Subject: Deep-towed sidescan sonar vehicle

Hello,

Our institute maps mid-ocean ridges. We need one deep-towed sidescan sonar vehicle, with a cradle to stand it in on deck. It will trail behind our depressor weight at 1.6 knots, about 100 m above the seabed, at depths down to 6000 m. It should record 500 m of seabed to each side at 120 kHz, to match our older surveys.

In sea water it should have between 0 and 15 kg of lift and lie level within 2 degrees, with nothing driving it. It may weigh 800 kg in air without the cradle. On the cradle, leaving out the tether and its end fitting, it must fit a deck space 3.7 m long, 2.3 m wide and 1.8 m high.

Our crane hook is 80 mm deep at the bowl. Recovery is rough, so please design the lift for 3.5 times the vehicle's weight. The tether is 24 mm thick: strength fibres round a 12 mm core that carries optical fibres and 300 V DC, with 300 W at most. It pulls with about 1 kN but can snatch with 20 kN. It may lead off upward or to either side, and its core must not kink.

We supply the other instruments: a multibeam head (240 x 300 x 120 mm, 14 kg) and a Doppler log (220 mm across, 280 mm long, 15 kg), both looking down; a gyrocompass bottle (114 mm across, 460 mm long); a CTD; a flasher and a transponder; and two magnetometers (70 mm across, 270 mm long). The magnetometers must sit at least 1.6 m apart, away from the electronics.

Between dives two people must be able to take out any of the electronics on a rolling deck without disturbing the sonar arrays' alignment.

Our budget is 400,000 euros, without the instruments we supply.

Kind regards,
Head of marine operations

## Design

Four numbers rule this job. At 6000 m the sea presses with 1025 x 9.81 x 6000 = 60 MPa. The tether can snatch with 20 kN. The lift must hold 3.5 times the weight, which at my estimate of 687 kg is 23.6 kN. And all of it has to float with less than 15 kg of lift, so every kilogram of metal must be paid for in buoyancy.

**Lift above, weight below**

With no drive, only the distance between buoyancy and weight keeps the vehicle upright. I put all the added buoyancy in one layer on top and hang housings and sensors in an open frame beneath. I estimate the centre of buoyancy 198 mm above the centre of mass, which gives 687 x 9.81 x 0.198 x sin 1° = 23 N·m for each degree of tilt.

Glass spheres are the cheap alternative. I need about 220 kg of lift, or nine 430 mm spheres at 25 kg each. In line they take 3.9 m, over the 3.7 m allowed. In two rows they fit, but one that implodes at 60 MPa can set off its neighbours. So I use syntactic foam of 550 kg/m3: 464 litres x 0.475 = 220 kg.

The foam is 3010 x 720 x 414 mm, with a flooded well 510 mm wide and 2775 mm long inside. Filled with foam, the well would add some 183 kg of lift, so its size sets the trim. The well is cut right through a 276 mm ring, and a 138 mm cap is bonded over it. Fore and aft halves meet at a seam near the middle, where a hatch lets the lifting bail through.

Foam shrinks at depth. I estimate 4 to 5 mm of movement at the tie rods, so their lugs have slots that point at the middle of each block, and rubber bushes keep the rods tight.

**One long housing, drawn from both ends**

The electronics need a dry bore wide enough for 120 mm boards. In a 220 mm tube of titanium grade 5 a 16 mm wall leaves 188 mm. The hoop stress at the bore is 2 x 60.3 x 110² / (110² - 94²) = 447 MPa, against about 830 at yield. Aluminium 7075, at about 450 MPa yield in such thick stock, needs a 32 mm wall for the same margin. That leaves a 156 mm bore, and the 144 mm tray no longer fits at its height.

I split the housing into two 996 mm tubes joined by a centre ring, because short tubes can be bored from each end on a common lathe. It also answers the service request. Each chassis hangs on its own end cap and draws out fore or aft, while the tubes, frame and arrays stay put. A coiled lead joins the two and is unplugged at the mouth. The aft chassis passes between the stern rails. Forward, four M12 bolts release the tow post and cheeks first.

The multibeam processor goes into a second housing, 114 mm across. The tether's fibre splices go into an oil-filled aluminium junction box held at sea pressure by a compensator. A third titanium housing would do the same for much more money.

**The frame**

The budget decides the frame. Titanium would need no anodes, but I keep it for the pressure housings, the clamps at the main housing's joints, the bail and the tow joint's pitch pin. The frame is aluminium 6061: flat bar rails, four 10 mm bulkheads and pipe skids, all cut or bent from stock and TIG welded. For a single vehicle, no piece needs a mould. Polyethylene liners hold the housing in the bulkheads and keep its titanium off the aluminium; zinc anodes protect the frame, which the earth lead still joins to the housing and on which the bail's titanium feet stand. Bulkheads and bearers are drilled after welding, from the housing's axis, so weld distortion doesn't reach the sensors.

**Lifting**

The bail is a 38 mm bar of titanium grade 5, bent hot, with its legs 260 mm apart. A crossbar leaves 110 mm under the crown for the 80 mm hook. Ribbed feet spread the load over two box beams, 80 x 80 x 6 mm, between the middle bulkheads. Taken as simply supported, a beam sees about 1600 N·m and 60 MPa at its bolt holes in a straight lift. Crush tubes sit loose in the beams, so no weld softens those holes.

**The tow joint**

Two crossed pins let the tether swing from 35 degrees aft of plumb to 80 degrees above level, and 95 degrees to each side. A plain ball joint couldn't swing as far, because its cup must hold more than half of the ball, and it would leave no clear way for the core.

The cheeks stand 110 mm apart. If a plain 50 mm eye sat in the middle of the pitch pin, the pin would see about 320 MPa at 20 kN. A 103 mm hub brings the load out to bushes beside the cheeks: 10 kN x 22 mm / 1519 mm³ = 145 MPa. An abeam snatch acts 115 mm out on the link and loads each bush with about 29 kN, so the pin could then see some 430 MPa. Strain-hardened 316 bar, in the thickness that the 36 mm head needs, may yield at only some 345 MPa and could bend. The pitch pin is therefore of titanium grade 5, whose 830 MPa covers it. The yaw pin, held close on both sides of the link's tongue, is of the 316 bar.

The strength fibres are potted round a wedge in a conical socket. The core runs on unbroken, turns 30 degrees out of the clevis at a radius of 140 mm, nearly 12 diameters, and leaves in a hose with a slack loop.

Behind the joint, a V of 16 mm plate takes pulls from ahead into the first bulkhead. Two pairs of girders, 155 mm deep and 12 mm thick, take pulls up or down: 20 kN x 522 mm / 96,100 mm³ = 109 MPa at that bulkhead.

**Sonar and sensors**

At 120 kHz the wavelength is 12.5 mm, so a 420 mm stave gives a beam of 51 x 12.5 / 420 = 1.5 degrees, or 13 m along the track at 500 m. Each side has one transmit and three receive rows, tilted 25 degrees down. At 76 V a stave of 47 to 71 ohms takes 80 to 120 W in a ping. Folded brackets, dowelled to the bulkheads, fix the tilt.

The magnetometers ride at the tips of two wings, with their axes 1940 mm apart. The wings are G10 laminate. Aluminium is non-magnetic too, but eddy currents in it disturb the reading as the vehicle moves.

The Doppler log and multibeam head hang under cross bearers; the gyrocompass stands dowelled on two others. Connectors, converter, computer, multiplexer and transformers are bought. Five connector shell sizes keep a tether, sensor, transmit, receive or chassis lead out of another kind's socket.

**Order of work**

The frame is welded and drilled first. Doppler log, multibeam head and junction box go in while the bays are open, then the bail and the foam. The liners follow, slack, and guide each tube onto the centre ring. The chassis slide in next, then arrays, small housing, tow post and wings. Trim follows: 18 zinc weights of 2 kg on four rods, with seven spare. The tow link and the tether's end fitting come last.

**Check against the brief**

- 6000 m: to be tested. The tubes have margin in hand. The main caps see about 380 MPa, which the middle port about doubles, to 760 against 830. That is too close for a hand sum: they must be recalculated with their ports, and they decide the pressure test. The foam is rated 60 MPa, with nothing to spare, so its maker must first state its crush pressure.
- 500 m to each side at 120 kHz: to be tested at sea.
- Lift of 0 to 15 kg: estimated at 4 kg, some 691 kg of displaced sea water less 687 kg; to be tested in sea water. At 6000 m denser water adds some 19 kg, and the foam's shrinkage takes back only part; the lift there must be worked out and the trim set for it.
- Level within 2 degrees: estimated within one; to be tested, with the weights to correct it.
- 800 kg: met by estimate, at 687 kg; to be weighed.
- Deck space: met, at about 3.35 x 2.05 x 1.60 m.
- Crane hook: met, 110 mm for 80.
- Lift at 3.5 times the weight: met by estimate, up to 15 degrees off plumb; to be proof-loaded. The crane should stand over the vehicle, but in a rough sea it can't always. With the hook 15 degrees to one side the bail's legs come close to 275 MPa, where titanium grade 2 yields, so bail, crossbar, feet and ribs are of grade 5, at 830 MPa, which is dearer and has to be bent hot. The same slant tips 6.1 kN x 666 mm / 220 mm = 18 kN more onto one lift beam, which then carries 30 kN instead of 12. At 60 x 80 x 5 mm it would see some 240 MPa, about its yield; at 80 x 80 x 6 mm it sees 15 kN x 272 mm / 26,600 mm³ = 153 MPa.
- 20 kN snatch: to be proof-loaded from ahead, above and below. The girders' 109 MPa is only just under the 110 I allow near welds, so they are to be recalculated with the corners. Abeam it is missed: if the vehicle is held, I estimate up to 260 MPa in the frame's corners. A free vehicle swings away and should see no more than 10 kN. It must never be snatched sideways while lashed down. Even 10 kN means 130 MPa in those corners, so they must be stiffened until 20 kN from abeam stays under 110; the size is to be worked out, and the added weight taken off the zinc trim weights.
- Tether lead and core: the lead is met to 95 degrees each side and up to 80 degrees above level. That the core won't kink isn't shown: beyond its 140 mm bend the slack loop is drawn at under 100 mm radius. Its tightest bend over the joint's travel must be set against the core's limit, and the loop widened to suit. Led straight up, the tether pulls the link against its stop on the post. With the link on its aft stop and at full yaw the core's gland clears the cheeks by only about 1 mm, to be checked at assembly, and the cheeks trimmed if they touch.
- 300 V, 300 W: met on average, at about 120 W and 0.4 A, but not in a ping: the transmitters then draw up to 5 A x 48 V = 240 W beside some 96 W for the rest, 336 W in all. They need capacitors sized to carry the ping.
- Magnetometers 1.6 m apart: met, at 1.94 m. The nearest electronics housing is over 0.6 m away; whether that is enough is to be tested with everything switched on.
- Electronics out on deck: the arrays stay bolted and dowelled, so their alignment is met. Whether two people manage it in a swell is to be tested; the forward chassis is the slower one, as the tow post comes off first.
- 400,000 euros: not costed, and to be priced before anything is ordered. The aluminium frame, the oil-filled box and the use of stock sections serve it.

The model that follows doesn't have the stiffer corners yet. Step 1 holds up its release, step 2 the first launch:

1. Calculate the frame's corners and redraw them; settle the girders, main caps, core loop, lift at depth and ping supply.
2. Proof-load the bail 15 degrees off plumb, and the tow joint from abeam too.

design.py (build123d, millimetres) builds the pieces and their assembly, and ends with product, the parts list, where each made piece names the folder of its shop programs. Its other words: bodies: what moves as one, the first standing still; joins: how the copies of a body hold; joints: a tree, each at 0 in the pose drawn; after: joints that move first; holds_by: the pair that keeps a setting, or hand, or load; lifts_off: kept on by its weight, or free to be pulled out; stops: copies that meet at the end of a range; cables: drawn only; order: each copy with the way it comes from, and how far; show: about six seconds of the product at work; comes_out: pulls right out; slack: loose by nature, but captive; beside: lies by the product; carries: the load of its use; yearly: how many are made in a year; spec: the ratings, loads, sizes and flows of such a product; turn: leaves its place by turning; drives: what moves each axis. Part 1 of 4:

FILE: design.py
"""Deep-towed sidescan sonar on its deck cradle. +x is port, +y runs aft from the nose of the foam."""
import functools
import math
from types import SimpleNamespace

from build123d import *


# Deck cradle
CRADLE_HALF, CRADLE_FORE, CRADLE_AFT = 455, 50, 3100  # inner faces of the webs
CHANNEL_H, CHANNEL_W, CHANNEL_T, CHANNEL_R = 150, 80, 5, 8
EDGE_BREAK = 0.3  # on cut edges that a hand meets; the cradle's beams get it by hand, after folding
WEB_HOLE_D = 80
WEB_HOLES = [(120, 0), (445, 0), (1070, 170), (1420, 110), (1625, 0), (1785, 0), (2030, 150), (2250, 0), (2480, 130), (3020, 0)]  # y, length between centres
DECK_HOLE_D, DECK_HOLE_OUT, DECK_HOLES = 14, 50, (-1550, -930, 0, 930, 1550)  # in the lower flanges of the side beams: so far outside the web, and from the middle
JOIST_W, JOIST_H, JOIST_WALL, JOIST_PILOT = 50, 30, 2, 3.7
JOIST_Y = [100, 700, 1525, 1625, 2450, 3050]
FLOOR_T, FLOOR_GAP, FLOOR_SCREW_X = 18, 2, 420
FLOOR_Z = JOIST_H + FLOOR_T
FLOOR_L = (CRADLE_AFT - CRADLE_FORE - 3 * FLOOR_GAP) / 2
FLOOR_Y = CRADLE_FORE + FLOOR_GAP
LASHING_Y, LASHING_EYE, LASHING_HOLE = [750, 2835], (497, 109), 14
SHACKLE_D, SHACKLE_HALF, SHACKLE_DROP = 12, 17, 72
PATCH_Y, PATCH_SIZE, PATCH_HOLE = 285, (70, 110), (10, (10, -35))
LOOSE_WEIGHTS = [(-270, 136), (18, 179), (-240, 272), (-140, 365), (-110, 122), (350, 205), (244, 120)]

# Frame
HALF, LENGTH, NOSE_R, STERN_R = 360, 3010, 290, 100
RAIL_H, PLATE = 60, 10
LOWER_Z, UPPER_Z = 375, 830  # undersides of the rails
DECK_Z = UPPER_Z + RAIL_H
INNER = HALF - PLATE
STATIONS = [417, 1147, 1945, 2548]  # middles of the bulkheads
KEEL = (140, 215)
UPPER_WINDOW = [(298, 805), (105, 805), (150, 700), (225, 622), (298, 655)]
SIDE_WINDOW = [(298, 405), (298, 600), (208, 604), (88, 405)]
KEEL_WINDOW = [(-225, 350), (-95, 268), (95, 268), (225, 350)]
HOUSING_HOLE = 234
ANODE_Z, ANODE_D, ANODE_T = 790, 70, 20
BEARER_W, BEARER_Z = 40, LOWER_Z + PLATE
DOPPLER_Y, BOX_Y, SADDLE_Y, MULTIBEAM_Y = [500, 620], [780, 1010], [1426, 1557, 1768], [2105, 2225]  # cross bearers
BEARER_Y = DOPPLER_Y + BOX_Y + SADDLE_Y + MULTIBEAM_Y
SENSOR_BOLT_X = 60
LIFT_X, LIFT_W, LIFT_H, LIFT_WALL, CRUSH_HOLE, CRUSH_D = 110, 80, 80, 6, 26, 25.8
LIFT_FLOOD_D, LIFT_FLOOD_IN = 12, 30  # each lift beam floods, vents and drains through top and bottom, so far from each end
CRUSH_L = LIFT_H - 0.2  # loose in the beam, so that no weld softens its middle
STRUT_T, STRUT_FORE, STRUT_AFT, STRUT_CROTCH = 16, 100, (25, 37), (95, 60)  # a V of plate leads the tow's pull, ahead or abeam, past the curve of the lower bow
STRUT_Z = LOWER_Z + (RAIL_H - STRUT_T) / 2
GIRDER_T, GIRDER_H, GIRDER_FLAT = 12, 155, 60  # two girders in line with the post's lugs carry its pull up or down over the first bulkhead to the second
TIE_X, TIE_Y, TIE_LUG = 320, [330, 1330, 1720, 2780], (60, 60)
TIE_SLOT, TIE_BEARING = (-2, 7), 58  # each rod's travel, in a slot that points at the middle of its block: at 6000 m the foam draws it in by 4 to 5
SKID_D, SKID_WALL, FRONT_SKID_R, REAR_SKID_R = 48.3, 3.7, 190, 100
SKID_X, SKID_Z = INNER - SKID_D / 2, FLOOR_Z + SKID_D / 2
SKID_TOP = Vector(HALF - NOSE_R, NOSE_R) + Vector(0, SKID_D / 2 + PLATE - NOSE_R).rotate(Axis.Z, 22)  # against the inside of the upper bow
FRONT_SKID = [(SKID_TOP.X, SKID_TOP.Y, 885), (SKID_TOP.X, SKID_TOP.Y, 770), (SKID_X, 290, SKID_Z), (SKID_X, 890, SKID_Z), (SKID_X, 1114, 405)]
REAR_SKID = [(0, 1978, 405), (0, 2200, SKID_Z), (0, LENGTH - STERN_R, SKID_Z), (0, LENGTH - STERN_R, 885)]
FLOOD_D, FLOOD_Y = 8, (590, 2500)
GUSSET_W, GUSSET_REACH = 50, (67.1, 67.7)  # from each front skid's axis to the lower bow, so that the skids brace the rails against racking
SKID_TIES, SKID_TIE_REACH, SKID_BAND_Z = [(485, -30), (615, 35)], 62, 210  # each tie's height, and its bearing round the pipe
BALLAST_HALF, BALLAST_X, BALLAST_Y = INNER - PLATE, 268, [700, 2700]
BALLAST_COUNT = [(5, 1), (3, 9)]  # (port, starboard), fore and aft; the starboard stacks bring the centre of mass under the bail
BALLAST_Z = SKID_Z + SKID_D / 2
BALLAST_ROD_L, BALLAST_ROD_TOP = 270, 350
WEIGHT_D, WEIGHT_T, WEIGHT_HOLE, WEIGHT_EDGE = 130, 22, 14, 2

# Foam, in two lengths. Each is too deep for the router, and is bonded from a ring round the well and a cap that closes it
FOAM_GRADE = "syntactic foam, 550 kg/m3, rated 60 MPa for 6000 m"
RING_H, CAP_H, SEAM_Y, SEAM_GAP = 276, 138, 1526, 3
CAP_Z = DECK_Z + RING_H
TOP_Z = CAP_Z + CAP_H
CHAMFER, BLEND = 72, 30
WELL_HALF, WELL_ENDS, WELL_R = 255, (160, 2935), (180, 40)  # flooded well that trims the vehicle level and neutral
VENT_D, VENT_IN = 30, 25  # air leaves the well at whichever end is higher
HATCH = (160, 470, 20)  # across the seam: the bail rises through it, and a hand reaches the stem nuts
TIE_HOLE, TIE_PLATE, TIE_POCKET, TIE_ROD_L = 14, (40, 80, 5), (44, 84, 10), 335  # the pocket keeps the plate and its welded rod from turning
TIE_BUSH, TIE_BUSH_FREE, TIE_WASHER = (32, 13.5, 20), 25, (37, 13, 3)  # a rubber bush under each lug, squeezed by 5, follows the 2 that the foam's ring shortens, and still pulls with twice the foam's lift
TIE_BUSH_Z = DECK_Z - PLATE - TIE_BUSH[2]
STRAP_Y, STRAP_W, STRAP_T = [525, 2685], 63, 2
BAIL_D, BAIL_Y, BAIL_HALF, BAIL_TOP, BAIL_BAR_D, BAIL_BAR_Z = 38, 1514, 130, 1575, 32, 1430
BAIL_LEGS = [BAIL_Y - BAIL_HALF, BAIL_Y + BAIL_HALF]
BAIL_FOOT, BAIL_RIB, RIB_TOE = (270, 64, 16), (68, 200, 6), 8  # each leg stands on a ribbed foot that spans both lift beams
LINE_BOW_D, LINE_INSIDE, LINE_WAIST_R, LINE_JAW, LINE_EYE, LINE_SHACKLE_DIP = 25, (95, 68), 40, 43, (60, 27), 30  # bolt-type bow shackle 25 mm, whose jaw takes the bail's leg
LINE_PIN_D, LINE_PIN_HEAD, LINE_THREAD, LINE_NUT = 28, (41, 17), (24, 3, 37), (36, 21.5)  # its bolt, nut and split pin
SPLIT_PIN_HOLE, SPLIT_PIN_D, SPLIT_PIN_EYE, SPLIT_PIN_L, SPLIT_PIN_OPEN = 6.3, 5.8, (11.5, 12.6), 40, 60  # ISO 1234
FLASHER_AT, TRANSPONDER_AT, STEM_D, STEM_L, STEM_HOLE = (-125, 1458), (-125, 1728), 40, 165, 42
CLIP_Y, CLIP_Z, CLIP_T, AFT_CLIP = [240, 770, 1110], 1030, 5, (2255, 30)  # the last lies on the port chamfer: y, and inset from the side

# Pressure housings, turned inside and out from heavier stock: in Ti-6Al-4V the main tube collapses at over 1.5 times the 60 MPa of 6000 m. Bores, spigots and ports
AXIS_Z, BOTTLE_X, BOTTLE_Z = 565, 232, 512
CORD, GROOVE_W, GROOVE_DEPTH, GROOVE_AT, SPIGOT_L, SPIGOT_PLAY = 3.53, 4.7, 2.75, [7, 15.5], 26, 0.1
SEAL_BORE_L, LEAD_IN, JACK_TAP = 30, (1.5, 5), 10
PORT_D, PORT_PITCH, PORT_DRILL, PORT_TAP = 15.875, 25.4 / 18, 14.5, 20  # 5/8-18 UNF, for subsea bulkhead connectors
PORT_STEM, PLUG_END = 16, 80
SHELLS = {"Tether": 22, "Sensor": 20, "Receive": 18, "Transmit": 16, "Chassis": 14}  # a plug fits only the sockets of its own kind
MAIN = SimpleNamespace(d=220, bore=189, room=188, length=996, flange=(230, 22), boss=(220, 46), hollow=166, screws=8, screw=6, circle=205, tap=17, ring=177.39,  # O-ring AS568-262
                       ports=[(60 * math.cos(math.radians(a)), 60 * math.sin(math.radians(a))) for a in range(0, 181, 45)] + [(0, 0)],
                       deck=-35, tray=(144, 900), t=3, side=22, tab=(80, 33), tab_holes=(25, 22), guide=14, way=(70, [(-46, 4), (46, 4)]), link=[(0, 50)], probes=[45, 865],
                       start=30, foot=[(58, 0), (58, 27), (66, 35), (66, 110), (50, 110), (50, 36)], foot_t=20, deck_screws=(59, (45, 100)))
SMALL = SimpleNamespace(d=114, bore=94, room=93, length=760, flange=(114, 22), boss=None, hollow=0, screws=6, screw=4, circle=104, tap=12, ring=85.32,  # O-ring AS568-237
                        ports=[(20, 12), (-20, 12)],
                        deck=-10, tray=(70, 540), t=2, side=14, tab=(36, 24), tab_holes=(9, 16), guide=10, way=None, link=[(16, 16)], probes=[505],
                        start=2, foot=[(31, 0), (31, 60), (18, 60), (18, 15)], foot_t=16, deck_screws=(24.5, (14, 50)))
TUBE_Y, RING_L, RING_BORE, BOTTLE_Y = 370, 328, 170, 1150
RING_RELIEF = (MAIN.room, 16)  # between its spigots the ring is as thin as the tubes
RING_Y = TUBE_Y + MAIN.length
HULL_GRADE = "titanium grade 5"
AFT_Y = RING_Y + RING_L + MAIN.length
BAND_W, BAND_R, BAND_RIB, BAND_DEPTH, BAND_LUG, BAND_BOLT_X, BAND_GAP = 30, 122, 6, 3, (152, 18), 139, 1.5
BAND_INSIDE = MAIN.d + 0.6
BAND_GROOVE = (BAND_W / 2 - BAND_RIB - 0.1, BAND_W / 2 + 0.2)  # its sides, from the joint
LINER_T, LINER_R, LINER_LUG, LINER_GAP, LINER_BOLT, LINER_PINCH, LINER_LEAD = 40, 130, (30, 160), 1, (16, 128), 146, 3
COLLAR_D, COLLAR_BORE, COLLAR_LEAD, COLLAR_PLAY = 234, MAIN.d + 1, 1.5, 0.5  # between the last liner and the aft cap's flange, it keeps the housing from sliding forward
COLLAR_L = AFT_Y - STATIONS[-1] - PLATE / 2 - LINER_T - COLLAR_PLAY
SADDLE_T, SADDLE_HALF, SADDLE_FOOT, SADDLE_BOLT, SADDLE_EYE, SADDLE_EYE_D = 40, 36, (63, 14), 51, -90, 16
HOSE_BAND, WORM, BAND_TAIL = (12, 0.8), (10.4, 24), 100
SKID_BAND, SKID_BUCKLE = (12, 0.5), (2, 12)
WAIST_D, WAIST_W = SMALL.d - 3, SADDLE_T + 4  # each saddle sits in a waist, so that a snatch can't slide what it holds

# Electronics: each board's length and where its plugs stand, and the cased units
BOARD_W, BOARD_T, BOARD_R, BOARD_INSET, STANDOFF = 120, 2, 3, 6, 10
BOARDS = {"Power board": (170, {"J1": (0, -76), "J2": (-32, 76), "J3": (-8, 76), "J4": (16, 76), "J5": (-34, -76), "J6": (38, 76), "J7": (34, -76)}),
          "Transmitter board": (110, {"J1": (-25, 46), "J2": (25, 46), "J3": (0, -46)}),
          "Receiver board": (120, {"J1": (-36, 52), "J2": (14, 52), "J3": (8, -53)}),
          "Digitiser board": (120, {"J1": (-28, 52), "J2": (24, 52), "J3": (-30, -52), "J4": (0, -52), "J5": (30, -52)})}
FORE_BOARDS = [("Power board", 330)]
AFT_BOARDS = [("Transmitter board", 205), ("Transmitter board", 325), ("Receiver board", 470), ("Receiver board", 600), ("Digitiser board", 740)]
UNITS = {"Converter": (90, 130, 35), "Multiplexer": (100, 160, 45), "Computer": (100, 110, 60), "Transformer": (50, 60, 45), "Multibeam processor": (52, 420, 34)}
UNIT_INSET, UNIT_TAP = 12, 9
FORE_UNITS = [("Converter", 0, 130), ("Multiplexer", 0, 560), ("Computer", 0, 770)]
AFT_UNITS = [("Transformer", -30, 110), ("Transformer", 30, 110)]
SMALL_UNITS = [("Multibeam processor", 0, 270)]
PROBE_D, PROBE_L, PROBE_GAP, LIMBER_D = 6, 70, 1.5, 12  # leak probes reach down to the bottom of the bore, and water runs past the guides

# Sonar arrays: one transmit and three receive rows at 0.8 wavelengths
ARRAY_AT, ARRAY_TILT, ARRAY_SIZE, ARRAY_POCKET = (245, 250), 25, (110, 620, 36), (76, 450, 22)
STAVE, STAVE_PITCH, STAVE_ROWS, BACKING_T = (9, 420, 12), 10, 4, 3  # the backing is rubber, bonded with elastic polyurethane, so that a warm tray doesn't stretch the ceramic
ARRAY_SCREWS, ARRAY_TAP, ARRAY_PORT_X, ARRAY_PORT_Z = [248, 292], 17, 24, 22
ARRAY_DOWEL, DOWEL_D, DOWEL_DEPTH, DOWEL_SLIP = 270, 6, 14, 6.3
BRACKET_SLOTS, BRACKET_FLOAT = [(ARRAY_DOWEL, DOWEL_SLIP), *[(y, 9) for y in ARRAY_SCREWS]], 4  # slots take up the welded bay's length
BAY = STATIONS[2] - STATIONS[1] - PLATE
ARRAY_Y = (STATIONS[1] + STATIONS[2]) / 2
BRACKET_W, BRACKET_T, BRACKET_R, BRACKET_LEGS, BRACKET_BOLTS = 80, 6, 9, (165, 118), [62, 98]
BRACKET_DOWELS, FRAME_DOWEL_L = [(80, -28), (80, 28)], 16  # (depth, aside): they fix the tilt of the arrays to the frame, as those under the gyrocompass fix its heading

# Oil-filled junction box
BOX, BOX_POCKET, BOX_LID, GASKET_T = (146, 260, 56), (112, 204, 44), PORT_STEM, 2  # the bleed valve's stem ends flush with the underside of the lid, the top of the oil room
BOX_PORT_Y, BOX_PORT_Z = [-76, -38, 0, 38, 76], 26
LID_SCREWS = [(x, y) for x in (-64.5, 64.5) for y in (-116, -57, 0, 57, 116)] + [(0, -116), (0, 116)]
STRIP_POLES, STRIP_PITCH, STRIP_SCREW = 12, 10, 50
LID_TAP, FOOT_TAP, STRIP_TAP = 15, 19, 6
FIBRE_HOLDER, FIBRE_AT = (12, 45, 6), (36, -35)
BOX_MID = sum(BOX_Y) / 2
BARB = [(10, 0), (10, 25), (11.2, 26), (11.2, 28), (9, 32)]  # (diameter, z) of a beaded spigot for 3/8 inch hose; the clip sits behind the bead
BARB_BORE, HOSE_D, HOSE_BORE, HOSE_R, HOSE_START = 6, 14, 9.5, 45, 9
HOSE_Y, HOSE_Z, HOSE_TIE_X = DOPPLER_Y[1] + BEARER_W / 2 - 2, BEARER_Z + HOSE_D / 2, 130  # it crosses the vehicle tied down on a bearer
HOSE_CLIP, HOSE_CLIP_WORM, HOSE_CLIP_AT = (9, 0.6), (7, 16), 18

# Wings
WING_Z, WING_T, WING_EDGE = 632, 16, 5
WING_ROOT, WING_TIP = (364, 1872, 2562), (1005, 2030, 2420)  # x, leading edge, trailing edge
FORK_T, FORK_HEEL, FORK_JAW, FORK_BOLT, FORK_PIN_X = 40, (306, 50), (440, 32), (329, 30), 405
TIP_PLATE, TIP_Y, TIP_SCREWS, TIP_SINK, TIP_TAP = (470, 90), 2245, [-170, 0, 140], (11, 6.5), 17
MAG_D, MAG_L, MAG_Y, MAG_BANDS, MAG_EYE = 70, 270, 2090, [2125, 2205], 18
MAG_SOLE = (36, 20, 140)  # width and ends of the flat sole that sets its roll
MAG_X, MAG_Z = WING_TIP[0] - MAG_D / 2, WING_Z + (WING_T + MAG_D) / 2 + 1

# Tow post and tow joint; (y, z). They come off the frame with four bolts, and the forward chassis then draws out
POST_T, POST_CORNER, CHEEK_X, CHEEK_T, LUG_REACH = 20, 1, 55, 12, 76
BEAD_ROOM = 12  # cheeks and post stand so far off the lower bow, clear of the lug's 8 mm fillet welds
POST_BOLTS, CHEEK_BOLTS, TOW_PIN, SPACER_D, SPACER_BORE = [(-35, 860), (-42, 532)], [(-58, 398), (-30, 416)], (-110, 425), 26, 13
CHEEK_SPARE_HOLE = (-25, 469)
POST_SPACER_D = 32
STOP_BOLT, TOW_HOLE, SHIM_T = CHEEK_BOLTS[0], 12.2, 2  # close holes for M12; a shim beside each spacer is peeled or doubled to take up weld and plate, 0 to 4
LUG_EAR, LUG_FORK_Y, LUG_UNDERCUT, POST_SLOT = 20, -44, (-10, 386), POST_T + 1  # the cheek lug is one block: a fork for the stop, room for the yaw nut, a slot for the post's foot
OVER_BOW = LOWER_Z + RAIL_H + BEAD_ROOM
CHEEK = [(-148, 392), (-80, LOWER_Z), (-BEAD_ROOM, LOWER_Z), (-BEAD_ROOM, OVER_BOW), (70, OVER_BOW), (70, 455), (-22, 560), (-64, 560), (-100, 478), (-148, 455)]
CTD_X, CTD_Z, CTD_SCREWS, TRIM_HOLES = -82, 635, [-15, 30], [(-45, z) for z in (590, 685, 735)]
PIN_GRADE = "stainless steel 316, strain-hardened bar, ASTM A276 condition B"
PIN_D, PIN_PLAY, PIN_HEAD, PIN_THREAD = 25, 0.08, (36, 8), (16, 23)
BUSH_D, BUSH_BORE, BUSH_L, BUSH_COLLAR = 30, PIN_D + 0.2, 25, 3  # the bore leaves room for the press fit and for swelling
HUB_D, HUB_HOLE, HUB_PLAY = 40, 40.2, 0.5  # the hub brings the load close to the cheeks
LINK_L, LINK_W, LINK_EYE, TONGUE_T = 115, 50, 58, 28  # so long that clevis and gland pass under the cheeks at full yaw, with the link on its aft stop
CLEVIS_D, CLEVIS_NOSE, CLEVIS_ROOT, CLEVIS_FLAT, CLEVIS_L, CLEVIS_BORE, CLEVIS_PLAY = 60, 30, 28, 26, 130, 32, 0.4
CORE_D, CORE_TURN, CORE_AT, CORE_HOSE_D = 12, 30, 128, 18  # the tether's core turns out of the clevis unbroken, at a radius of 140, into a gland that grips it and its hose
GLAND_THREAD, GLAND_AT, GLAND_ROOM, GLAND_DRILL = (20, 1.5, 12), 38, (36, 70), (18.5, 28)  # its seat lies so far along the slant from the clevis's axis
GLAND_FLATS, GLAND_GRIP, GLAND_BELL = 24, 6, (30, 32, 45)  # the hose starts at the end of the grip; the bell mouth's diameter, start and end
SOCKET_THREAD, SOCKET_CONE, SOCKET_L, SOCKET_NOSE, TETHER_BORE = (48, 2, 22), (44, 34, 98), 105, (44, 40), 25
WEDGE_L, WEDGE_BORE, RESTRICTOR, WRAP_LAP = 56, 16, (66, 34, 230), 20
TOW_YAW, TOW_RISE = 66, 170
TOW_BACK = math.degrees(math.acos((TONGUE_T + SPACER_D) / 2 / math.dist(STOP_BOLT, TOW_PIN)) - math.atan2(TOW_PIN[1] - STOP_BOLT[1], STOP_BOLT[0] - TOW_PIN[0]))
TOW_SWING = 180 - math.degrees(math.asin(LINK_W / 2 / math.hypot(CLEVIS_ROOT, CLEVIS_D / 2)) + math.atan2(CLEVIS_D / 2, CLEVIS_ROOT))
POST_FRONT, POST_LAND, POST_CLEAR = -95, (34, 64), 37  # the link stops on a flat land, so far from the pin; above it the post clears the termination
POST_TOE = [tuple(Vector(TOW_PIN) + Vector(-aside, -reach).rotate(Axis.Z, -TOW_RISE))[:2] for aside, reach in ((POST_CLEAR, POST_LAND[1]), (TONGUE_T / 2, POST_LAND[1]), (TONGUE_T / 2, POST_LAND[0]))]
POST_FOOT = [(-80, 448), (-70, 416), (-48, 416), (-42, 398), (-BEAD_ROOM - 2, 398), (-BEAD_ROOM - 2, OVER_BOW)]  # pinned in the lug's slot, so that the post works as a beam
POST = [*POST_TOE, *POST_FOOT, (100, OVER_BOW), (30, 822), (-4, 822), (-4, DECK_Z), (POST_FRONT, DECK_Z), (POST_FRONT, 560)]
FLOAT_D, FLOAT_L, FLOAT_END, FLOAT_AT, FLOAT_HEADING = 180, 320, 50, (1750, 1170), 81
FLOAT_PAD = (50, 2)
COIL_TIE_AT, COIL_TIE_R = (303, 664, 456.5), 12  # where the spare turn of the tether's lead is tied to the lower port rail
SPLICE_AT, SPLICE, CABLE_TIE, TIE_EYE_D = (333, 383, 625), (58, 146), (4.8, 1.2), 8

# Standard parts. DIN 6921 bolts and DIN 6927 nuts: (across flats, height, flange); ISO 4762 heads: (diameter, height, key)
PITCH = {3: 0.5, 4: 0.7, 5: 0.8, 6: 1, 8: 1.25, 10: 1.5, 12: 1.75, 16: 2}
BOLT_HEAD = {8: (13, 8.1, 18), 10: (15, 9.2, 22.3), 12: (16, 11.5, 26.6), 16: (21, 14.4, 35)}
NUT = {8: (13, 9.4, 17.9), 10: (15, 11.4, 21.8), 12: (18, 13.8, 26), 16: (24, 18.3, 34.5)}
SOCKET = {3: (5.5, 3, 2.5), 4: (7, 4, 3), 5: (8.5, 5, 4), 6: (10, 6, 5)}
CLEAR = {3: 3.4, 4: 4.5, 5: 5.5, 6: 6.6, 8: 9, 10: 11, 12: 13.5, 16: 17.5}

UP = (Align.CENTER, Align.CENTER, Align.MIN)
DOWN = (Align.CENTER, Align.CENTER, Align.MAX)
SIDES = (1, -1)


# ---------------------------------------------------------------- features

def seat(point, axis=(0, 0, 1)):
    return Location(Plane(point, z_dir=axis))


def point(at, z=0):
    return (at * Pos(0, 0, z)).position


def axis(at):
    return point(at, 1) - at.position


def across(x, y, z, way=-1):
    """A frame whose XY stands across the vehicle, with its Z forward (-1) or aft (1)."""
    return Location(Plane((x, y, z), x_dir=(-way, 0, 0), z_dir=(0, way, 0)))


def along(x, y=0, z=0, side=1):
    """A frame whose X runs aft, with its Z to port (1) or starboard (-1)."""
    return Location(Plane((x, y, z), x_dir=(0, 1, 0), z_dir=(side, 0, 0)))


def drilled(d, depth, places):
    """Holes that go down from each place, as cylinders to be cut from a part."""
    return [at * Solid.make_cylinder(d / 2, depth, Plane((0, 0, -depth))) for at in places]


def polygon(points, radius=0):
    face = Face(Wire.make_polygon(points))
    face = face if face.normal_at().Z > 0 else -face
    return face.fillet_2d(radius, face.vertices()) if radius else face


def turned(points):
    """A solid of revolution about Z from (diameter, z) points."""
    return Solid.revolve(Face(Wire.make_polygon([(d / 2, 0, z) for d, z in points])), 360, Axis.Z)


def mirrored(points):
    return [(-x, *rest) for x, *rest in points]


def corners(x, y):
    return [(i * x, j * y) for i in SIDES for j in SIDES]


def bolt_circle(housing):
    return [(housing.circle / 2 * math.cos(a), housing.circle / 2 * math.sin(a)) for k in range(housing.screws) for a in [(k + 0.5) * math.tau / housing.screws]]


def tap_drill(size):
    return round((size - PITCH[size]) * 20) / 20


def blind_taps(size, depth, places):
    """Tapped holes, each with its drill three pitches deeper."""
    core = tap_drill(size)
    end = depth + 3 * (size - core)
    return [at * turned([(0, 0), (size, 0), (size, -depth), (core, -depth), (core, -end), (0, -end - 0.3 * core)]) for at in places]


def ports(depth, places):
    return [at * turned([(0, 0), (PORT_D, 0), (PORT_D, -PORT_TAP), (PORT_DRILL, -PORT_TAP), (PORT_DRILL, -depth), (0, -depth)]) for at in places]


def bent_path(points, radius):
    with BuildLine() as path:
        FilletPolyline(*points, radius=radius)
    return path.wire()


def flat_piece(shape, thickness, holes=()):
    """A plate from its outline and (diameter, places) holes."""
    with BuildPart() as piece:
        with BuildSketch():
            add(shape)
            for d, places in holes:
                with Locations(*places):
                    Circle(d / 2, mode=Mode.SUBTRACT)
        extrude(amount=thickness)
    return piece.part


def hexagon(flats, height, bore=0):
    return flat_piece(polygon([Vector(flats / math.sqrt(3), 0).rotate(Axis.Z, 60 * k) for k in range(6)]), height, [(bore, [(0, 0)])] * bool(bore))


def rounded(width, length, radius):
    return polygon([(-width / 2, -length / 2), (width / 2, -length / 2), (width / 2, length / 2), (-width / 2, length / 2)], radius)


def round_piece(points):
    with BuildPart() as piece:
        add(turned(points))
    return piece.part


def sleeve(d, bore, length):
    return round_piece([(bore, 0), (d, 0), (d, length), (bore, length)])


def box_section(width, height, wall):
    return rounded(width, height, 2 * wall) - rounded(width - 2 * wall, height - 2 * wall, wall)


def channel_section(width, height, t, r):
    """A folded U with its back on y = 0 and its legs toward +y."""
    with BuildSketch() as u:
        with Locations((0, height)):
            RectangleRounded(width, 2 * height, r + t)
            RectangleRounded(width - 2 * t, 2 * (height - t), r, mode=Mode.SUBTRACT)
        Rectangle(width, 2 * height, mode=Mode.INTERSECT)
    return u.sketch


# ---------------------------------------------------------------- deck cradle

def cradle_beam(length, holes, deck_holes=()):
    bend = CHANNEL_R + CHANNEL_T
    with BuildPart() as beam:
        with BuildSketch(Plane.YZ.offset(-CHANNEL_W)):
            add(channel_section(CHANNEL_H, CHANNEL_W, CHANNEL_T, CHANNEL_R))
        extrude(amount=length + 2 * CHANNEL_W)
        with BuildSketch(Plane.XZ):  # mitred flanges
            Polygon((0, 0), (length, 0), (length, bend), (length + bend, bend), (length + CHANNEL_W, CHANNEL_W), (-CHANNEL_W, CHANNEL_W), (-bend, bend), (0, bend), align=None)
        extrude(amount=CHANNEL_H, both=True, mode=Mode.INTERSECT)
        for y, run in holes:
            with BuildSketch():
                with Locations((y - CRADLE_FORE, 0)):
                    SlotCenterToCenter(run, WEB_HOLE_D) if run else Circle(WEB_HOLE_D / 2)
            extrude(amount=CHANNEL_T, mode=Mode.SUBTRACT)
        for x in deck_holes:
            with Locations(seat((length / 2 + x, -CHANNEL_H / 2, DECK_HOLE_OUT), (0, -1, 0))):
                Hole(DECK_HOLE_D / 2, CHANNEL_T)
        flange_tips = beam.edges().filter_by(Axis.X).group_by(Axis.Z)[-1]
        web_ends = beam.edges().filter_by(Axis.Y).filter_by_position(Axis.Z, CHANNEL_T - 1, CHANNEL_T + 1)
        rims = [edge for face in beam.faces() for wire in face.inner_wires() for edge in wire.edges()]
        chamfer([*flange_tips, *web_ends, *rims], EDGE_BREAK)  # the mitres stay square for their welds
    return beam.part


def make_side_beam():
    return cradle_beam(CRADLE_AFT - CRADLE_FORE, WEB_HOLES, DECK_HOLES)


def make_starboard_beam():
    return mirror(make_side_beam(), Plane.XZ)


def make_end_beam():
    return cradle_beam(2 * CRADLE_HALF, [])


JOIST_PILOTS = [(s * FLOOR_SCREW_X, 0, JOIST_H / 2) for s in SIDES]


def make_joist():
    with BuildPart() as joist:
        extrude(Plane.YZ * box_section(JOIST_W, JOIST_H, JOIST_WALL), CRADLE_HALF, both=True)
        add(drilled(JOIST_PILOT, JOIST_WALL, map(Location, JOIST_PILOTS)), mode=Mode.SUBTRACT)
    return joist.part


FLOOR_HOLES = [(s * FLOOR_SCREW_X, y - FLOOR_Y) for s in SIDES for y in JOIST_Y[:3]]


def make_floor_panel():
    half = CRADLE_HALF - FLOOR_GAP
    return flat_piece(polygon([(-half, 0), (half, 0), (half, FLOOR_L), (-half, FLOOR_L)]), FLOOR_T, [(CLEAR[5], FLOOR_HOLES)])


def make_lashing_lug():
    web, top = CRADLE_HALF + CHANNEL_T, CHANNEL_H - CHANNEL_T
    outline = [(web, 88), (515, 88), (525, 98), (525, top), (web + CHANNEL_R, top), (web, top - CHANNEL_R)]
    return flat_piece(polygon(outline), PLATE, [(LASHING_HOLE, [LASHING_EYE])])


def make_web_patch():
    return flat_piece(RectangleRounded(*PATCH_SIZE, 5), CHANNEL_T, [(PATCH_HOLE[0], PATCH_HOLE[1:])])


def make_shackle():
    half = SHACKLE_HALF
    with BuildPart() as shackle:
        with BuildLine(Plane.YZ.offset(0)) as bow:
            Line((-half, 0), (-half, -SHACKLE_DROP))
            ThreePointArc((-half, -SHACKLE_DROP), (0, -SHACKLE_DROP - half), (half, -SHACKLE_DROP))
            Line((half, -SHACKLE_DROP), (half, 0))
        with BuildSketch():
            with Locations((0, -half)):
                Circle(SHACKLE_D / 2)
        sweep(path=bow.wire())
        with Locations(*[seat((0, s * half, 0), (0, 1, 0)) for s in SIDES]):
            Cylinder(SHACKLE_D + 1, SHACKLE_D + 2)
        Cylinder(SHACKLE_D / 2, 6 * half, rotation=(90, 0, 0), mode=Mode.SUBTRACT)
    return shackle.part


def make_shackle_pin():
    reach = 2 * SHACKLE_HALF + SHACKLE_D + 2
    with BuildPart() as pin:
        add(turned([(0, -reach), (SHACKLE_D, -reach), (SHACKLE_D, 0), (20, 0), (20, 4), (0, 4)]))
        Box(16, 5, 18, align=UP)
    return pin.part


def make_trim_weight():
    flat = WEIGHT_D - 2 * WEIGHT_EDGE
    return round_piece([(WEIGHT_HOLE, 0), (flat, 0), (WEIGHT_D, WEIGHT_EDGE), (WEIGHT_D, WEIGHT_T - WEIGHT_EDGE), (flat, WEIGHT_T), (WEIGHT_HOLE, WEIGHT_T)])


# ---------------------------------------------------------------- welded frame

def bow_corners(leg):
    mid = HALF - PLATE / 2
    return [(-mid, leg, 0), (-mid, PLATE / 2, 0), (mid, PLATE / 2, 0), (mid, leg, 0)]


def bow(leg, radius):
    points = bow_corners(leg)
    with BuildPart() as bar:
        with BuildSketch(Plane(points[0], x_dir=(1, 0, 0), z_dir=(0, -1, 0))):
            Rectangle(PLATE, RAIL_H)
        sweep(path=bent_path(points, radius - PLATE / 2))
    return bar.part


def make_nose_bow():
    return bow(STATIONS[0], NOSE_R)


def make_stern_bow():
    return bow(LENGTH - STATIONS[-1], STERN_R)


def make_side_rail():
    with BuildPart() as rail:
        Box(STATIONS[-1] - STATIONS[0], RAIL_H, PLATE, align=(Align.MIN, Align.CENTER, Align.CENTER))
    return rail.part


def on_array(side, depth, aside=0):
    """The point across the vehicle that lies so far behind an array's back."""
    tilt = math.radians(ARRAY_TILT)
    return side * (ARRAY_AT[0] - depth * math.cos(tilt) + aside * math.sin(tilt)), ARRAY_AT[1] + depth * math.sin(tilt) + aside * math.cos(tilt)


def side_window():
    return polygon(SIDE_WINDOW, 42)


def keel_window():
    return polygon(KEEL_WINDOW, 16)


TIE_EYE = (SPLICE_AT[0] - SPLICE[0] / 2 - math.sqrt(TIE_EYE_D ** 2 - CABLE_TIE[0] ** 2) / 2, SPLICE_AT[2])
# The frame is welded in a jig; the holes in bulkheads and bearers are drilled and reamed afterwards, from the axis of the main housing
BULKHEAD_HOLES = [(CLEAR[8], [(x, AXIS_Z + y) for x, y in corners(*LINER_BOLT)] + [on_array(s, depth) for s in SIDES for depth in BRACKET_BOLTS] + [(0, ANODE_Z)]),
                  (CLEAR[10], [(x, WING_Z + y) for x, y in corners(*FORK_BOLT)]), (DOWEL_D, [on_array(s, *p) for s in SIDES for p in BRACKET_DOWELS])]


def make_bulkhead():
    edge = [KEEL, (INNER, LOWER_Z), (INNER, LOWER_Z + RAIL_H), (HALF, LOWER_Z + RAIL_H), (HALF, UPPER_Z), (INNER, UPPER_Z), (INNER, DECK_Z)]
    with BuildSketch() as web:
        add(polygon(edge + mirrored(edge)[::-1]))
        add([keel_window(), side_window(), polygon(mirrored(SIDE_WINDOW), 42), polygon(UPPER_WINDOW, 25), polygon(mirrored(UPPER_WINDOW), 25)], mode=Mode.SUBTRACT)
    return flat_piece(web.sketch, PLATE, [(HOUSING_HOLE, [(0, AXIS_Z)]), (TIE_EYE_D, [TIE_EYE, *mirrored([TIE_EYE])]), *BULKHEAD_HOLES])


def edge_trim(window):
    with BuildPart() as trim:
        with BuildSketch(Plane.XY.offset(-2)):
            offset(window, 5)
            offset(window, -3, mode=Mode.SUBTRACT)
        extrude(amount=PLATE + 4)
        with BuildSketch():
            offset(window, 6)
            add(window, mode=Mode.SUBTRACT)
        extrude(amount=PLATE, mode=Mode.SUBTRACT)
    return trim.part


def make_side_trim():
    return edge_trim(side_window())


def make_keel_trim():
    return edge_trim(keel_window())


BEARER_HOLES = [(CLEAR[8], [(s * x, 0) for s in SIDES for x in (SENSOR_BOLT_X, BOTTLE_X - SADDLE_BOLT, BOTTLE_X + SADDLE_BOLT)]), (DOWEL_D, [(-BOTTLE_X, 0)])]
LIFT_HOLES = [(CRUSH_HOLE, [(0, y - ARRAY_Y) for y in BAIL_LEGS]), (LIFT_FLOOD_D, [(0, s * (BAY / 2 - LIFT_FLOOD_IN)) for s in SIDES])]


def make_cross_bearer():
    return flat_piece(Rectangle(2 * INNER, BEARER_W), PLATE, BEARER_HOLES)


def make_lift_beam():
    with BuildPart() as beam:
        extrude(Plane.XZ * box_section(LIFT_W, LIFT_H, LIFT_WALL), BAY / 2, both=True)
        for d, places in LIFT_HOLES:
            with Locations(*places):
                Hole(d / 2)
    return beam.part


def make_crush_tube():
    return sleeve(CRUSH_D, CLEAR[16], CRUSH_L)


def make_tie_lug():
    reach, width = TIE_LUG
    with BuildSketch() as lug:
        Polygon((INNER, -width / 2), (INNER, width / 2), (INNER - reach, width / 3), (INNER - reach, -width / 3), align=None)
        with Locations(Pos(TIE_X, 0) * Rot(0, 0, 180 - TIE_BEARING) * Pos(sum(TIE_SLOT) / 2, 0)):
            SlotCenterToCenter(TIE_SLOT[1] - TIE_SLOT[0], CLEAR[12], mode=Mode.SUBTRACT)
    return flat_piece(lug.sketch, PLATE)


def skid(points, radius, flood_y):
    path = bent_path(points, radius)
    with BuildPart() as pipe:
        with BuildSketch(Plane(points[0], z_dir=Vector(points[1]) - Vector(points[0]))):
            Circle(SKID_D / 2)
            Circle(SKID_D / 2 - SKID_WALL, mode=Mode.SUBTRACT)
        sweep(path=path)
        add(drilled(FLOOD_D, SKID_D / 2, [seat((points[-1][0], flood_y, FLOOR_Z), (0, 0, -1))]), mode=Mode.SUBTRACT)
    return pipe.part


def make_port_skid():
    return skid(FRONT_SKID, FRONT_SKID_R, FLOOD_Y[0])


def make_starboard_skid():
    return mirror(make_port_skid(), Plane.YZ)


def make_rear_skid():
    return skid(REAR_SKID, REAR_SKID_R, FLOOD_Y[1])


def on_skid(z):
    """A frame on the slant of the port skid, with its X level and outward and its Y up the pipe."""
    foot = Vector(FRONT_SKID[2])
    up = (Vector(FRONT_SKID[1]) - foot).normalized()
    out = Vector(0, 0, 1).cross(up).normalized()
    return Plane(foot + up * ((z - foot.Z) / up.Z), x_dir=out, z_dir=out.cross(up))


def make_skid_gusset():
    low, high = GUSSET_REACH
    return flat_piece(polygon([(SKID_D / 2, -GUSSET_W / 2), (low, -GUSSET_W / 2), (high, GUSSET_W / 2), (SKID_D / 2, GUSSET_W / 2)]), PLATE)


def make_ballast_bar():
    return flat_piece(Rectangle(2 * BALLAST_HALF, BEARER_W), PLATE, [(CLEAR[12], [(s * BALLAST_X, 0) for s in SIDES])])


def make_tow_strut():
    corner = STATIONS[0] - PLATE / 2
    leg = [(STRUT_FORE, PLATE), (INNER, corner - STRUT_AFT[1]), (INNER, corner), (INNER - STRUT_AFT[0], corner)]
    with BuildSketch() as vee:
        Polygon(*leg, (0, STRUT_CROTCH[0]), *mirrored(leg)[::-1], align=None)
        fillet(vee.vertices().filter_by(lambda v: abs(v.X) < 1), STRUT_CROTCH[1])
        add(plan(INNER, (PLATE, LENGTH), NOSE_R - PLATE), mode=Mode.INTERSECT)
    return flat_piece(vee.sketch, STRUT_T)


def girder(deep_end, shallow_end, straps=()):
    """It is deepest at the first bulkhead, and as deep as the rails at its other end."""
    knee = deep_end + math.copysign(GIRDER_FLAT, shallow_end - deep_end)
    with BuildSketch() as web:
        add(polygon([(deep_end, DECK_Z), (deep_end, DECK_Z - GIRDER_H), (knee, DECK_Z - GIRDER_H), (shallow_end, UPPER_Z), (shallow_end, DECK_Z)]))
        for y in straps:
            with Locations((y, UPPER_Z - STRAP_T / 2)):
                SlotCenterToCenter(STRAP_W + 4, GIRDER_T + 2, mode=Mode.SUBTRACT)  # the foam's strap is threaded through
    return flat_piece(web.sketch, GIRDER_T)


def make_nose_girder():
    return girder(STATIONS[0] - PLATE / 2, PLATE)


def make_bay_girder():
    return girder(STATIONS[0] + PLATE / 2, STATIONS[1] - PLATE / 2, STRAP_Y[:1])


def make_post_lug():
    with BuildSketch() as lug:
        Polygon((-LUG_REACH, UPPER_Z), (0, UPPER_Z), (0, DECK_Z), (-LUG_REACH, DECK_Z), align=None)
        fillet(lug.vertices().group_by(Axis.X)[0], 15)
    return flat_piece(lug.sketch, CHEEK_T, [(TOW_HOLE, POST_BOLTS[:1])])


LUG_FORK, LUG_CORNER = 2 * (CHEEK_X - LUG_EAR), 8.5


def make_cheek_lug():
    """Its cheek faces and its fork are milled on one block, so that no weld sets their widths."""
    with BuildPart() as lug:
        with Locations((0, 0, LOWER_Z)):
            Box(2 * CHEEK_X, LUG_REACH, RAIL_H, align=(Align.CENTER, Align.MAX, Align.MIN))
        for width, floor in ((LUG_FORK, LUG_FORK_Y), (POST_SLOT, -BEAD_ROOM)):
            with Locations((0, floor, LOWER_Z)):
                Box(width, LUG_REACH, RAIL_H, align=(Align.CENTER, Align.MAX, Align.MIN), mode=Mode.SUBTRACT)
        with BuildSketch(Plane.XZ.offset(-LUG_UNDERCUT[0])):
            with Locations((0, LUG_UNDERCUT[1])):
                RectangleRounded(LUG_FORK, RAIL_H, LUG_CORNER, align=(Align.CENTER, Align.MAX))
        extrude(amount=LUG_REACH, mode=Mode.SUBTRACT)
        add(drilled(TOW_HOLE, 2 * CHEEK_X, [seat((CHEEK_X, *p), (1, 0, 0)) for p in CHEEK_BOLTS]), mode=Mode.SUBTRACT)
    return lug.part


CHEEK_HOLES = [POST_BOLTS[1], *CHEEK_BOLTS]


def make_tow_cheek():
    with BuildSketch() as cheek:
        Polygon(*CHEEK, align=None)
        fillet(cheek.vertices().filter_by(lambda v: v.X < -BEAD_ROOM - 1), 20)
        fillet(cheek.vertices().sort_by_distance((-BEAD_ROOM, OVER_BOW, 0))[0], CHEEK_T / 2)
    return flat_piece(cheek.sketch, CHEEK_T, [(TOW_HOLE, CHEEK_HOLES), (PIN_D, [TOW_PIN]), (CLEAR[12], [CHEEK_SPARE_HOLE])])


# ---------------------------------------------------------------- foam and bail
# Blocks, caps and float are ordered in FOAM_GRADE, as their programs say; with it the vehicle weighs 687 kg in air and has 4 kg of lift in the sea.

def plan(half=HALF, ends=(0, LENGTH), nose_r=NOSE_R, stern_r=STERN_R):
    fore, aft = ends
    with BuildSketch() as shape:
        Polygon((-half, fore), (half, fore), (half, aft), (-half, aft), align=None)
        fillet(shape.vertices().group_by(Axis.Y)[0], nose_r)
        fillet(shape.vertices().group_by(Axis.Y)[-1], stern_r)
    return shape.sketch


def foam_half(whole, way, holes):
    """The length of a slab that lies forward (-1) or aft (1) of the seam."""
    with BuildPart() as foam:
        add(whole)
        split(bisect_by=Plane((0, SEAM_Y + way * SEAM_GAP / 2, 0), z_dir=(0, way, 0)))
        add(holes, mode=Mode.SUBTRACT)
    return foam.part


def tie_points(way):
    return [(s * TIE_X, y) for y in TIE_Y if (y - SEAM_Y) * way > 0 for s in SIDES]


def foam_block(way):
    ring = flat_piece(plan() - plan(WELL_HALF, WELL_ENDS, *WELL_R), RING_H)
    return foam_half(ring, way, drilled(TIE_HOLE, RING_H, [Location((x, y, RING_H)) for x, y in tie_points(way)]))


@functools.cache
def cap_slab():
    with BuildPart() as cap:
        extrude(plan(), CAP_H)
        chamfer(cap.edges().group_by(Axis.Z)[-1], CHAMFER)
        fillet([e for e in cap.edges() if e.bounding_box().size.Z < 1e-3 and e.center().Z > 1], BLEND)
    return cap.part


def vent_point(way):
    return 0, WELL_ENDS[way > 0] - way * VENT_IN


def foam_cap(way, stem_at):
    width, length, depth = TIE_POCKET
    holes = [Pos(x, y) * flat_piece(rounded(width, length, 11), depth) for x, y in tie_points(way)] + [Pos(0, SEAM_Y) * flat_piece(rounded(*HATCH), CAP_H)]
    holes += drilled(STEM_HOLE, CAP_H, [Location((*stem_at, CAP_H))]) + drilled(VENT_D, CAP_H, [Location((*vent_point(way), CAP_H))])
    return foam_half(cap_slab(), way, holes)


def make_fore_block():
    return foam_block(-1)


def make_aft_block():
    return foam_block(1)


def make_fore_cap():
    return foam_cap(-1, FLASHER_AT)


def make_aft_cap():
    return foam_cap(1, TRANSPONDER_AT)


def make_tie_plate():
    return flat_piece(RectangleRounded(*TIE_PLATE[:2], 10), TIE_PLATE[2], [(12.4, [(0, 0)])])


def make_tie_bush():
    """As it is squeezed between washer and lug."""
    d, bore, fitted = TIE_BUSH
    return sleeve(d, bore, fitted + 0.3)


def make_foam_strap():
    top = TOP_Z - UPPER_Z
    with BuildPart() as strap:
        with BuildSketch() as girth:
            Polygon((-HALF, 0), (HALF, 0), (HALF, top - CHAMFER), (HALF - CHAMFER, top), (CHAMFER - HALF, top), (-HALF, top - CHAMFER), align=None)
            fillet(girth.vertices().filter_by(lambda v: v.Y > 1), BLEND)
            inside = girth.face()
            offset(amount=STRAP_T)
            add(inside, mode=Mode.SUBTRACT)
        extrude(amount=STRAP_W / 2, both=True)
        Box(100, 22, STRAP_W + 10, align=(Align.CENTER, Align.MAX, Align.CENTER))  # buckle
    return strap.part


def make_bail():
    spring = BAIL_TOP - BAIL_HALF
    with BuildPart() as bail:
        with BuildLine(Plane.YZ) as path:
            Line((BAIL_HALF, DECK_Z), (BAIL_HALF, spring))
            ThreePointArc((BAIL_HALF, spring), (0, BAIL_TOP), (-BAIL_HALF, spring))
            Line((-BAIL_HALF, spring), (-BAIL_HALF, DECK_Z))
        with BuildSketch(Plane((0, BAIL_HALF, DECK_Z))):
            Circle(BAIL_D / 2)
        sweep(path=path.wire())
    return bail.part


BAIL_BAR_HALF, BAIL_COPE = BAIL_HALF - 12, BAIL_D + 0.2


def make_bail_bar():
    with BuildPart() as bar:
        Cylinder(BAIL_BAR_D / 2, 2 * BAIL_BAR_HALF, rotation=(0, 90, 0))
        with Locations(*[(s * BAIL_HALF, 0, 0) for s in SIDES]):
            Hole(BAIL_COPE / 2)
    return bar.part


def make_bail_foot():
    return flat_piece(RectangleRounded(*BAIL_FOOT[:2], 20), BAIL_FOOT[2], [(BAIL_D + 0.4, [(0, 0)]), (CLEAR[16], [(s * LIFT_X, 0) for s in SIDES])])

def make_bail_rib():
    reach, height, t = BAIL_RIB
    return flat_piece(polygon([(0, 0), (reach, 0), (reach, RIB_TOE), (RIB_TOE, height), (0, height)]), t)


LINE_GRIP, LINE_BOW_R, LINE_BOW_AT = LINE_JAW + 2 * LINE_EYE[1], (LINE_INSIDE[1] + LINE_BOW_D) / 2, (LINE_PIN_D - LINE_INSIDE[1]) / 2 + LINE_INSIDE[0]
SPLIT_PIN_SEAT = seat((LINE_THREAD[0] / 2, 0, -LINE_GRIP - LINE_NUT[1] - 3.5), (1, 0, 0))


def make_line_shackle():
    half = (LINE_JAW + LINE_EYE[1]) / 2
    turn = math.acos((half + LINE_WAIST_R) / (LINE_BOW_R + LINE_WAIST_R))
    waist, (y, z) = (LINE_BOW_R + LINE_WAIST_R) * math.sin(turn) - LINE_BOW_AT, (LINE_BOW_R * math.cos(turn), LINE_BOW_R * math.sin(turn) - LINE_BOW_AT)
    with BuildPart() as shackle:
        with BuildLine(Plane.YZ) as bow:
            for s in SIDES:
                Line((s * half, 0), (s * half, waist))
                TangentArc((s * half, waist), (s * y, z), tangent=(0, -1))
            ThreePointArc((-y, z), (0, -LINE_BOW_AT - LINE_BOW_R), (y, z))
        with BuildSketch():
            with Locations((0, half)):
                Circle(LINE_BOW_D / 2)
        sweep(path=bow.wire())
        with Locations(*[seat((0, s * half, 0), (0, 1, 0)) for s in SIDES]):
            Cylinder(LINE_EYE[0] / 2, LINE_EYE[1])
        Cylinder(LINE_PIN_D / 2 + 0.5, LINE_GRIP, rotation=(90, 0, 0), mode=Mode.SUBTRACT)
    return shackle.part


def make_line_shackle_pin():
    d, _, length = LINE_THREAD
    end = 1 - LINE_GRIP - length
    with BuildPart() as bolt:
        add(turned([(0, end), (d - 4, end), (d, end + 2), (d, 1 - LINE_GRIP), (LINE_PIN_D, 1 - LINE_GRIP), (LINE_PIN_D, 0), (0, 0)]))
        add(hexagon(*LINE_PIN_HEAD))
        add(drilled(SPLIT_PIN_HOLE, d, [SPLIT_PIN_SEAT]), mode=Mode.SUBTRACT)
    return bolt.part


def make_split_pin():
    """Half-round wire, with its legs bent apart behind the bolt."""
    d, (width, height), through, turn = SPLIT_PIN_D, SPLIT_PIN_EYE, LINE_THREAD[0], math.radians(SPLIT_PIN_OPEN)
    gap = d / 100
    r, centre = (width - d) / 2 + gap, height - width / 2
    foot_r = (centre ** 2 + gap ** 2 - r ** 2) / (2 * (r - gap))
    x, z = (foot_r + gap) * r / (foot_r + r), foot_r * centre / (foot_r + r)
    with BuildPart() as pin:
        with BuildLine(Plane.XZ) as wire_path:
            for s in SIDES:
                Line((s * gap, 0), (s * gap, -through))
                bend = TangentArc((s * gap, -through), (s * (gap + d - d * math.cos(turn)), -through - d * math.sin(turn)), tangent=(0, -1))
                Line(bend @ 1, bend @ 1 + bend % 1 * (SPLIT_PIN_L - through - d * turn))
                TangentArc((s * gap, 0), (s * x, z), tangent=(0, 1))
            ThreePointArc((-x, z), (0, centre + r), (x, z))
        with BuildSketch():
            Circle(d / 2)
            with Locations((gap, 0)):
                Rectangle(d, d, align=(Align.MIN, Align.CENTER), mode=Mode.INTERSECT)
        sweep(path=wire_path.wire())
    return pin.part


def stem_instrument(d, height, edge):
    return round_piece([(0, -STEM_L), (STEM_D, -STEM_L), (STEM_D, 0), (d, 0), (d, height - edge), (d - 2 * edge, height), (0, height)])


def make_flasher():
    return stem_instrument(64, 85, 8)


def make_transponder():
    return stem_instrument(176, 46, 4)


def make_stem_nut():
    with BuildPart() as nut:
        add(sleeve(80, STEM_D, 5))
        add(hexagon(60, 18, STEM_D))
    return nut.part


def make_line_clip():
    return flat_piece(RectangleRounded(40, 50, 4), CLIP_T)


# ---------------------------------------------------------------- pressure housings
# Tubes, ring and caps are of Ti-6Al-4V, for 6000 m; the O-rings are of 90 Shore

def band_groove(z, way):
    """The groove for a band's rib, beside the joint at z."""
    near, far = (z + way * side for side in BAND_GROOVE)
    return turned([(MAIN.d - 2 * BAND_DEPTH, near), (MAIN.d + 2, near), (MAIN.d + 2, far), (MAIN.d - 2 * BAND_DEPTH, far)])


def seal_bore(h):
    """(diameter, depth) down a tube's mouth."""
    return [(h.bore + 2 * LEAD_IN[0], 0), (h.bore, LEAD_IN[1]), (h.bore, SEAL_BORE_L), (h.room, SEAL_BORE_L + 1)]


def tube(h, capped_ends):
    mouth = seal_bore(h)
    with BuildPart() as shell:
        add(turned([(h.d, 0), *mouth, *[(d, h.length - z) for d, z in mouth[::-1]], (h.d, h.length)]))
        for z, way in capped_ends:
            add(blind_taps(h.screw, h.tap, [seat((x, y, z), (0, 0, way)) for x, y in bolt_circle(h)]), mode=Mode.SUBTRACT)
    return shell.part


def make_main_tube():
    with BuildPart() as shell:
        add(tube(MAIN, [(0, -1)]))
        add(band_groove(MAIN.length, -1), mode=Mode.SUBTRACT)
    return shell.part


def waisted(bottle_part, middles):
    flank = [(WAIST_D, WAIST_W / 2), (SMALL.d - 2 * EDGE_BREAK, WAIST_W / 2), (SMALL.d + 2, WAIST_W / 2 + EDGE_BREAK + 1)]
    with BuildPart() as case:
        add(bottle_part)
        add([Pos(0, 0, z) * turned(flank + [(d, -along) for d, along in flank[::-1]]) for z in middles], mode=Mode.SUBTRACT)
    return case.part


SMALL_WAISTS = [y - BOTTLE_Y for y in SADDLE_Y]


def make_small_tube():
    return waisted(tube(SMALL, [(0, -1), (SMALL.length, 1)]), SMALL_WAISTS)


def groove_root(h):
    return h.bore - SPIGOT_PLAY - 2 * GROOVE_DEPTH


def spigot(h):
    """(diameter, depth) along a spigot with its two O-ring grooves, from the shoulder."""
    d, root = h.bore - SPIGOT_PLAY, groove_root(h)
    grooves = [p for z in GROOVE_AT for p in ((d, z), (root, z), (root, z + GROOVE_W), (d, z + GROOVE_W))]
    return [(d, 0), *grooves, (d, SPIGOT_L - 1), (d - 2, SPIGOT_L)]


def make_centre_ring():
    end, step = spigot(MAIN), [(RING_BORE, RING_RELIEF[1]), RING_RELIEF]
    with BuildPart() as ring:
        add(turned([(RING_BORE, -SPIGOT_L), *[(d, -z) for d, z in end[::-1]], (MAIN.d, 0), (MAIN.d, RING_L), *[(d, RING_L + z) for d, z in end], (RING_BORE, RING_L + SPIGOT_L),
                    *[(d, RING_L - z) for d, z in step], *step[::-1]]))
        add([band_groove(0, 1), band_groove(RING_L, -1)], mode=Mode.SUBTRACT)
    return ring.part


def cap_face(h):
    return (h.boss or h.flange)[1]


def cap_floor(h):
    return 0 if h.hollow else -SPIGOT_L


def cap_outside(h):
    d, t = h.flange
    return [(d, 0), (d, t - 1), (d - 2, t)] + ([(h.boss[0], t), (h.boss[0], h.boss[1] - 2), (h.boss[0] - 4, h.boss[1])] if h.boss else [])


def tray_screws(h):
    return [(s * h.tab_holes[0], h.deck - h.tab_holes[1]) for s in SIDES]


def foot_screws(h):
    return [(s * h.tab_holes[0], h.deck - h.t - h.foot_t / 2) for s in SIDES]


def jack_holes(h):
    """Between the screws: screws run into these bear on the tube's end and draw the cap off its O-rings."""
    return [tuple(Vector(h.circle / 2, 0).rotate(Axis.Z, 720 * k / h.screws))[:2] for k in range(h.screws // 2)]


def end_cap(h):
    top, floor = cap_face(h), cap_floor(h)
    inside = [(0, floor)] + [(h.hollow, floor), (h.hollow, -SPIGOT_L)] * bool(h.hollow)
    with BuildPart() as cap:
        add(turned([*inside, *[(d, -z) for d, z in spigot(h)[::-1]], *cap_outside(h), (0, top)]))
        add(drilled(CLEAR[h.screw], top, [Location((x, y, top)) for x, y in bolt_circle(h)]), mode=Mode.SUBTRACT)
        jacks = [Location((x, y, top)) for x, y in jack_holes(h)]
        add(drilled(h.screw, top, jacks), mode=Mode.SUBTRACT)
        add(drilled(CLEAR[h.screw], top - JACK_TAP, jacks), mode=Mode.SUBTRACT)
        add(ports(top - floor, [Location((x, y, top)) for x, y in h.ports]), mode=Mode.SUBTRACT)
        add(blind_taps(h.screw, h.guide + 2, [seat((x, y, floor), (0, 0, -1)) for x, y in foot_screws(h)]), mode=Mode.SUBTRACT)
    return cap.part


def make_main_cap():
    return end_cap(MAIN)


def make_small_cap():
    return end_cap(SMALL)


def o_ring(h):
    """As it sits, stretched 3.5 % onto the root of its groove."""
    with BuildPart() as ring:
        Torus((round(groove_root(h), 1) + CORD) / 2, CORD / 2)
    return ring.part


def make_band_half():
    with BuildPart() as band:
        with BuildSketch() as arch:
            Circle(BAND_R)
            Rectangle(2 * BAND_LUG[0], 2 * BAND_LUG[1])
            fillet(arch.vertices().filter_by(lambda v: abs(v.X) < BAND_R and abs(v.Y) > 1), 6.5)
            Circle(MAIN.d / 2 - BAND_DEPTH, mode=Mode.SUBTRACT)
        extrude(amount=BAND_W / 2, both=True)
        Cylinder(BAND_INSIDE / 2, BAND_W - 2 * BAND_RIB, mode=Mode.SUBTRACT)
        split(bisect_by=Plane((0, BAND_GAP, 0), z_dir=(0, 1, 0)))
        add(drilled(CLEAR[10], BAND_LUG[1], [seat((s * BAND_BOLT_X, BAND_LUG[1], 0), (0, 1, 0)) for s in SIDES]), mode=Mode.SUBTRACT)
    return band.part


def make_liner():
    with BuildPart() as liner:
        with BuildSketch() as collar:
            Circle(LINER_R)
            Rectangle(2 * LINER_LUG[0], 2 * LINER_LUG[1])
            fillet(collar.vertices().filter_by(lambda v: 1 < abs(v.Y) < LINER_R), 8.5)
            Circle(MAIN.d / 2, mode=Mode.SUBTRACT)
            with Locations(*corners(*LINER_BOLT)):
                Circle(CLEAR[8] / 2, mode=Mode.SUBTRACT)
        extrude(amount=LINER_T)
        chamfer(liner.edges().filter_by(GeomType.CIRCLE).filter_by(lambda e: abs(e.radius - MAIN.d / 2) < 0.01), LINER_LEAD)
        split(bisect_by=Plane.YZ.offset(LINER_GAP))
        add(drilled(CLEAR[8], LINER_LUG[0], [seat((LINER_LUG[0], s * LINER_PINCH, LINER_T / 2), (1, 0, 0)) for s in SIDES]), mode=Mode.SUBTRACT)
    return liner.part


def make_stop_collar():
    return round_piece([(COLLAR_BORE + 2 * COLLAR_LEAD, 0), (COLLAR_D, 0), (COLLAR_D, COLLAR_L), (COLLAR_BORE, COLLAR_L), (COLLAR_BORE, COLLAR_LEAD)])


SADDLE_BASE = BEARER_Z - BOTTLE_Z
SADDLE_STEP = SADDLE_BASE + SADDLE_FOOT[1]
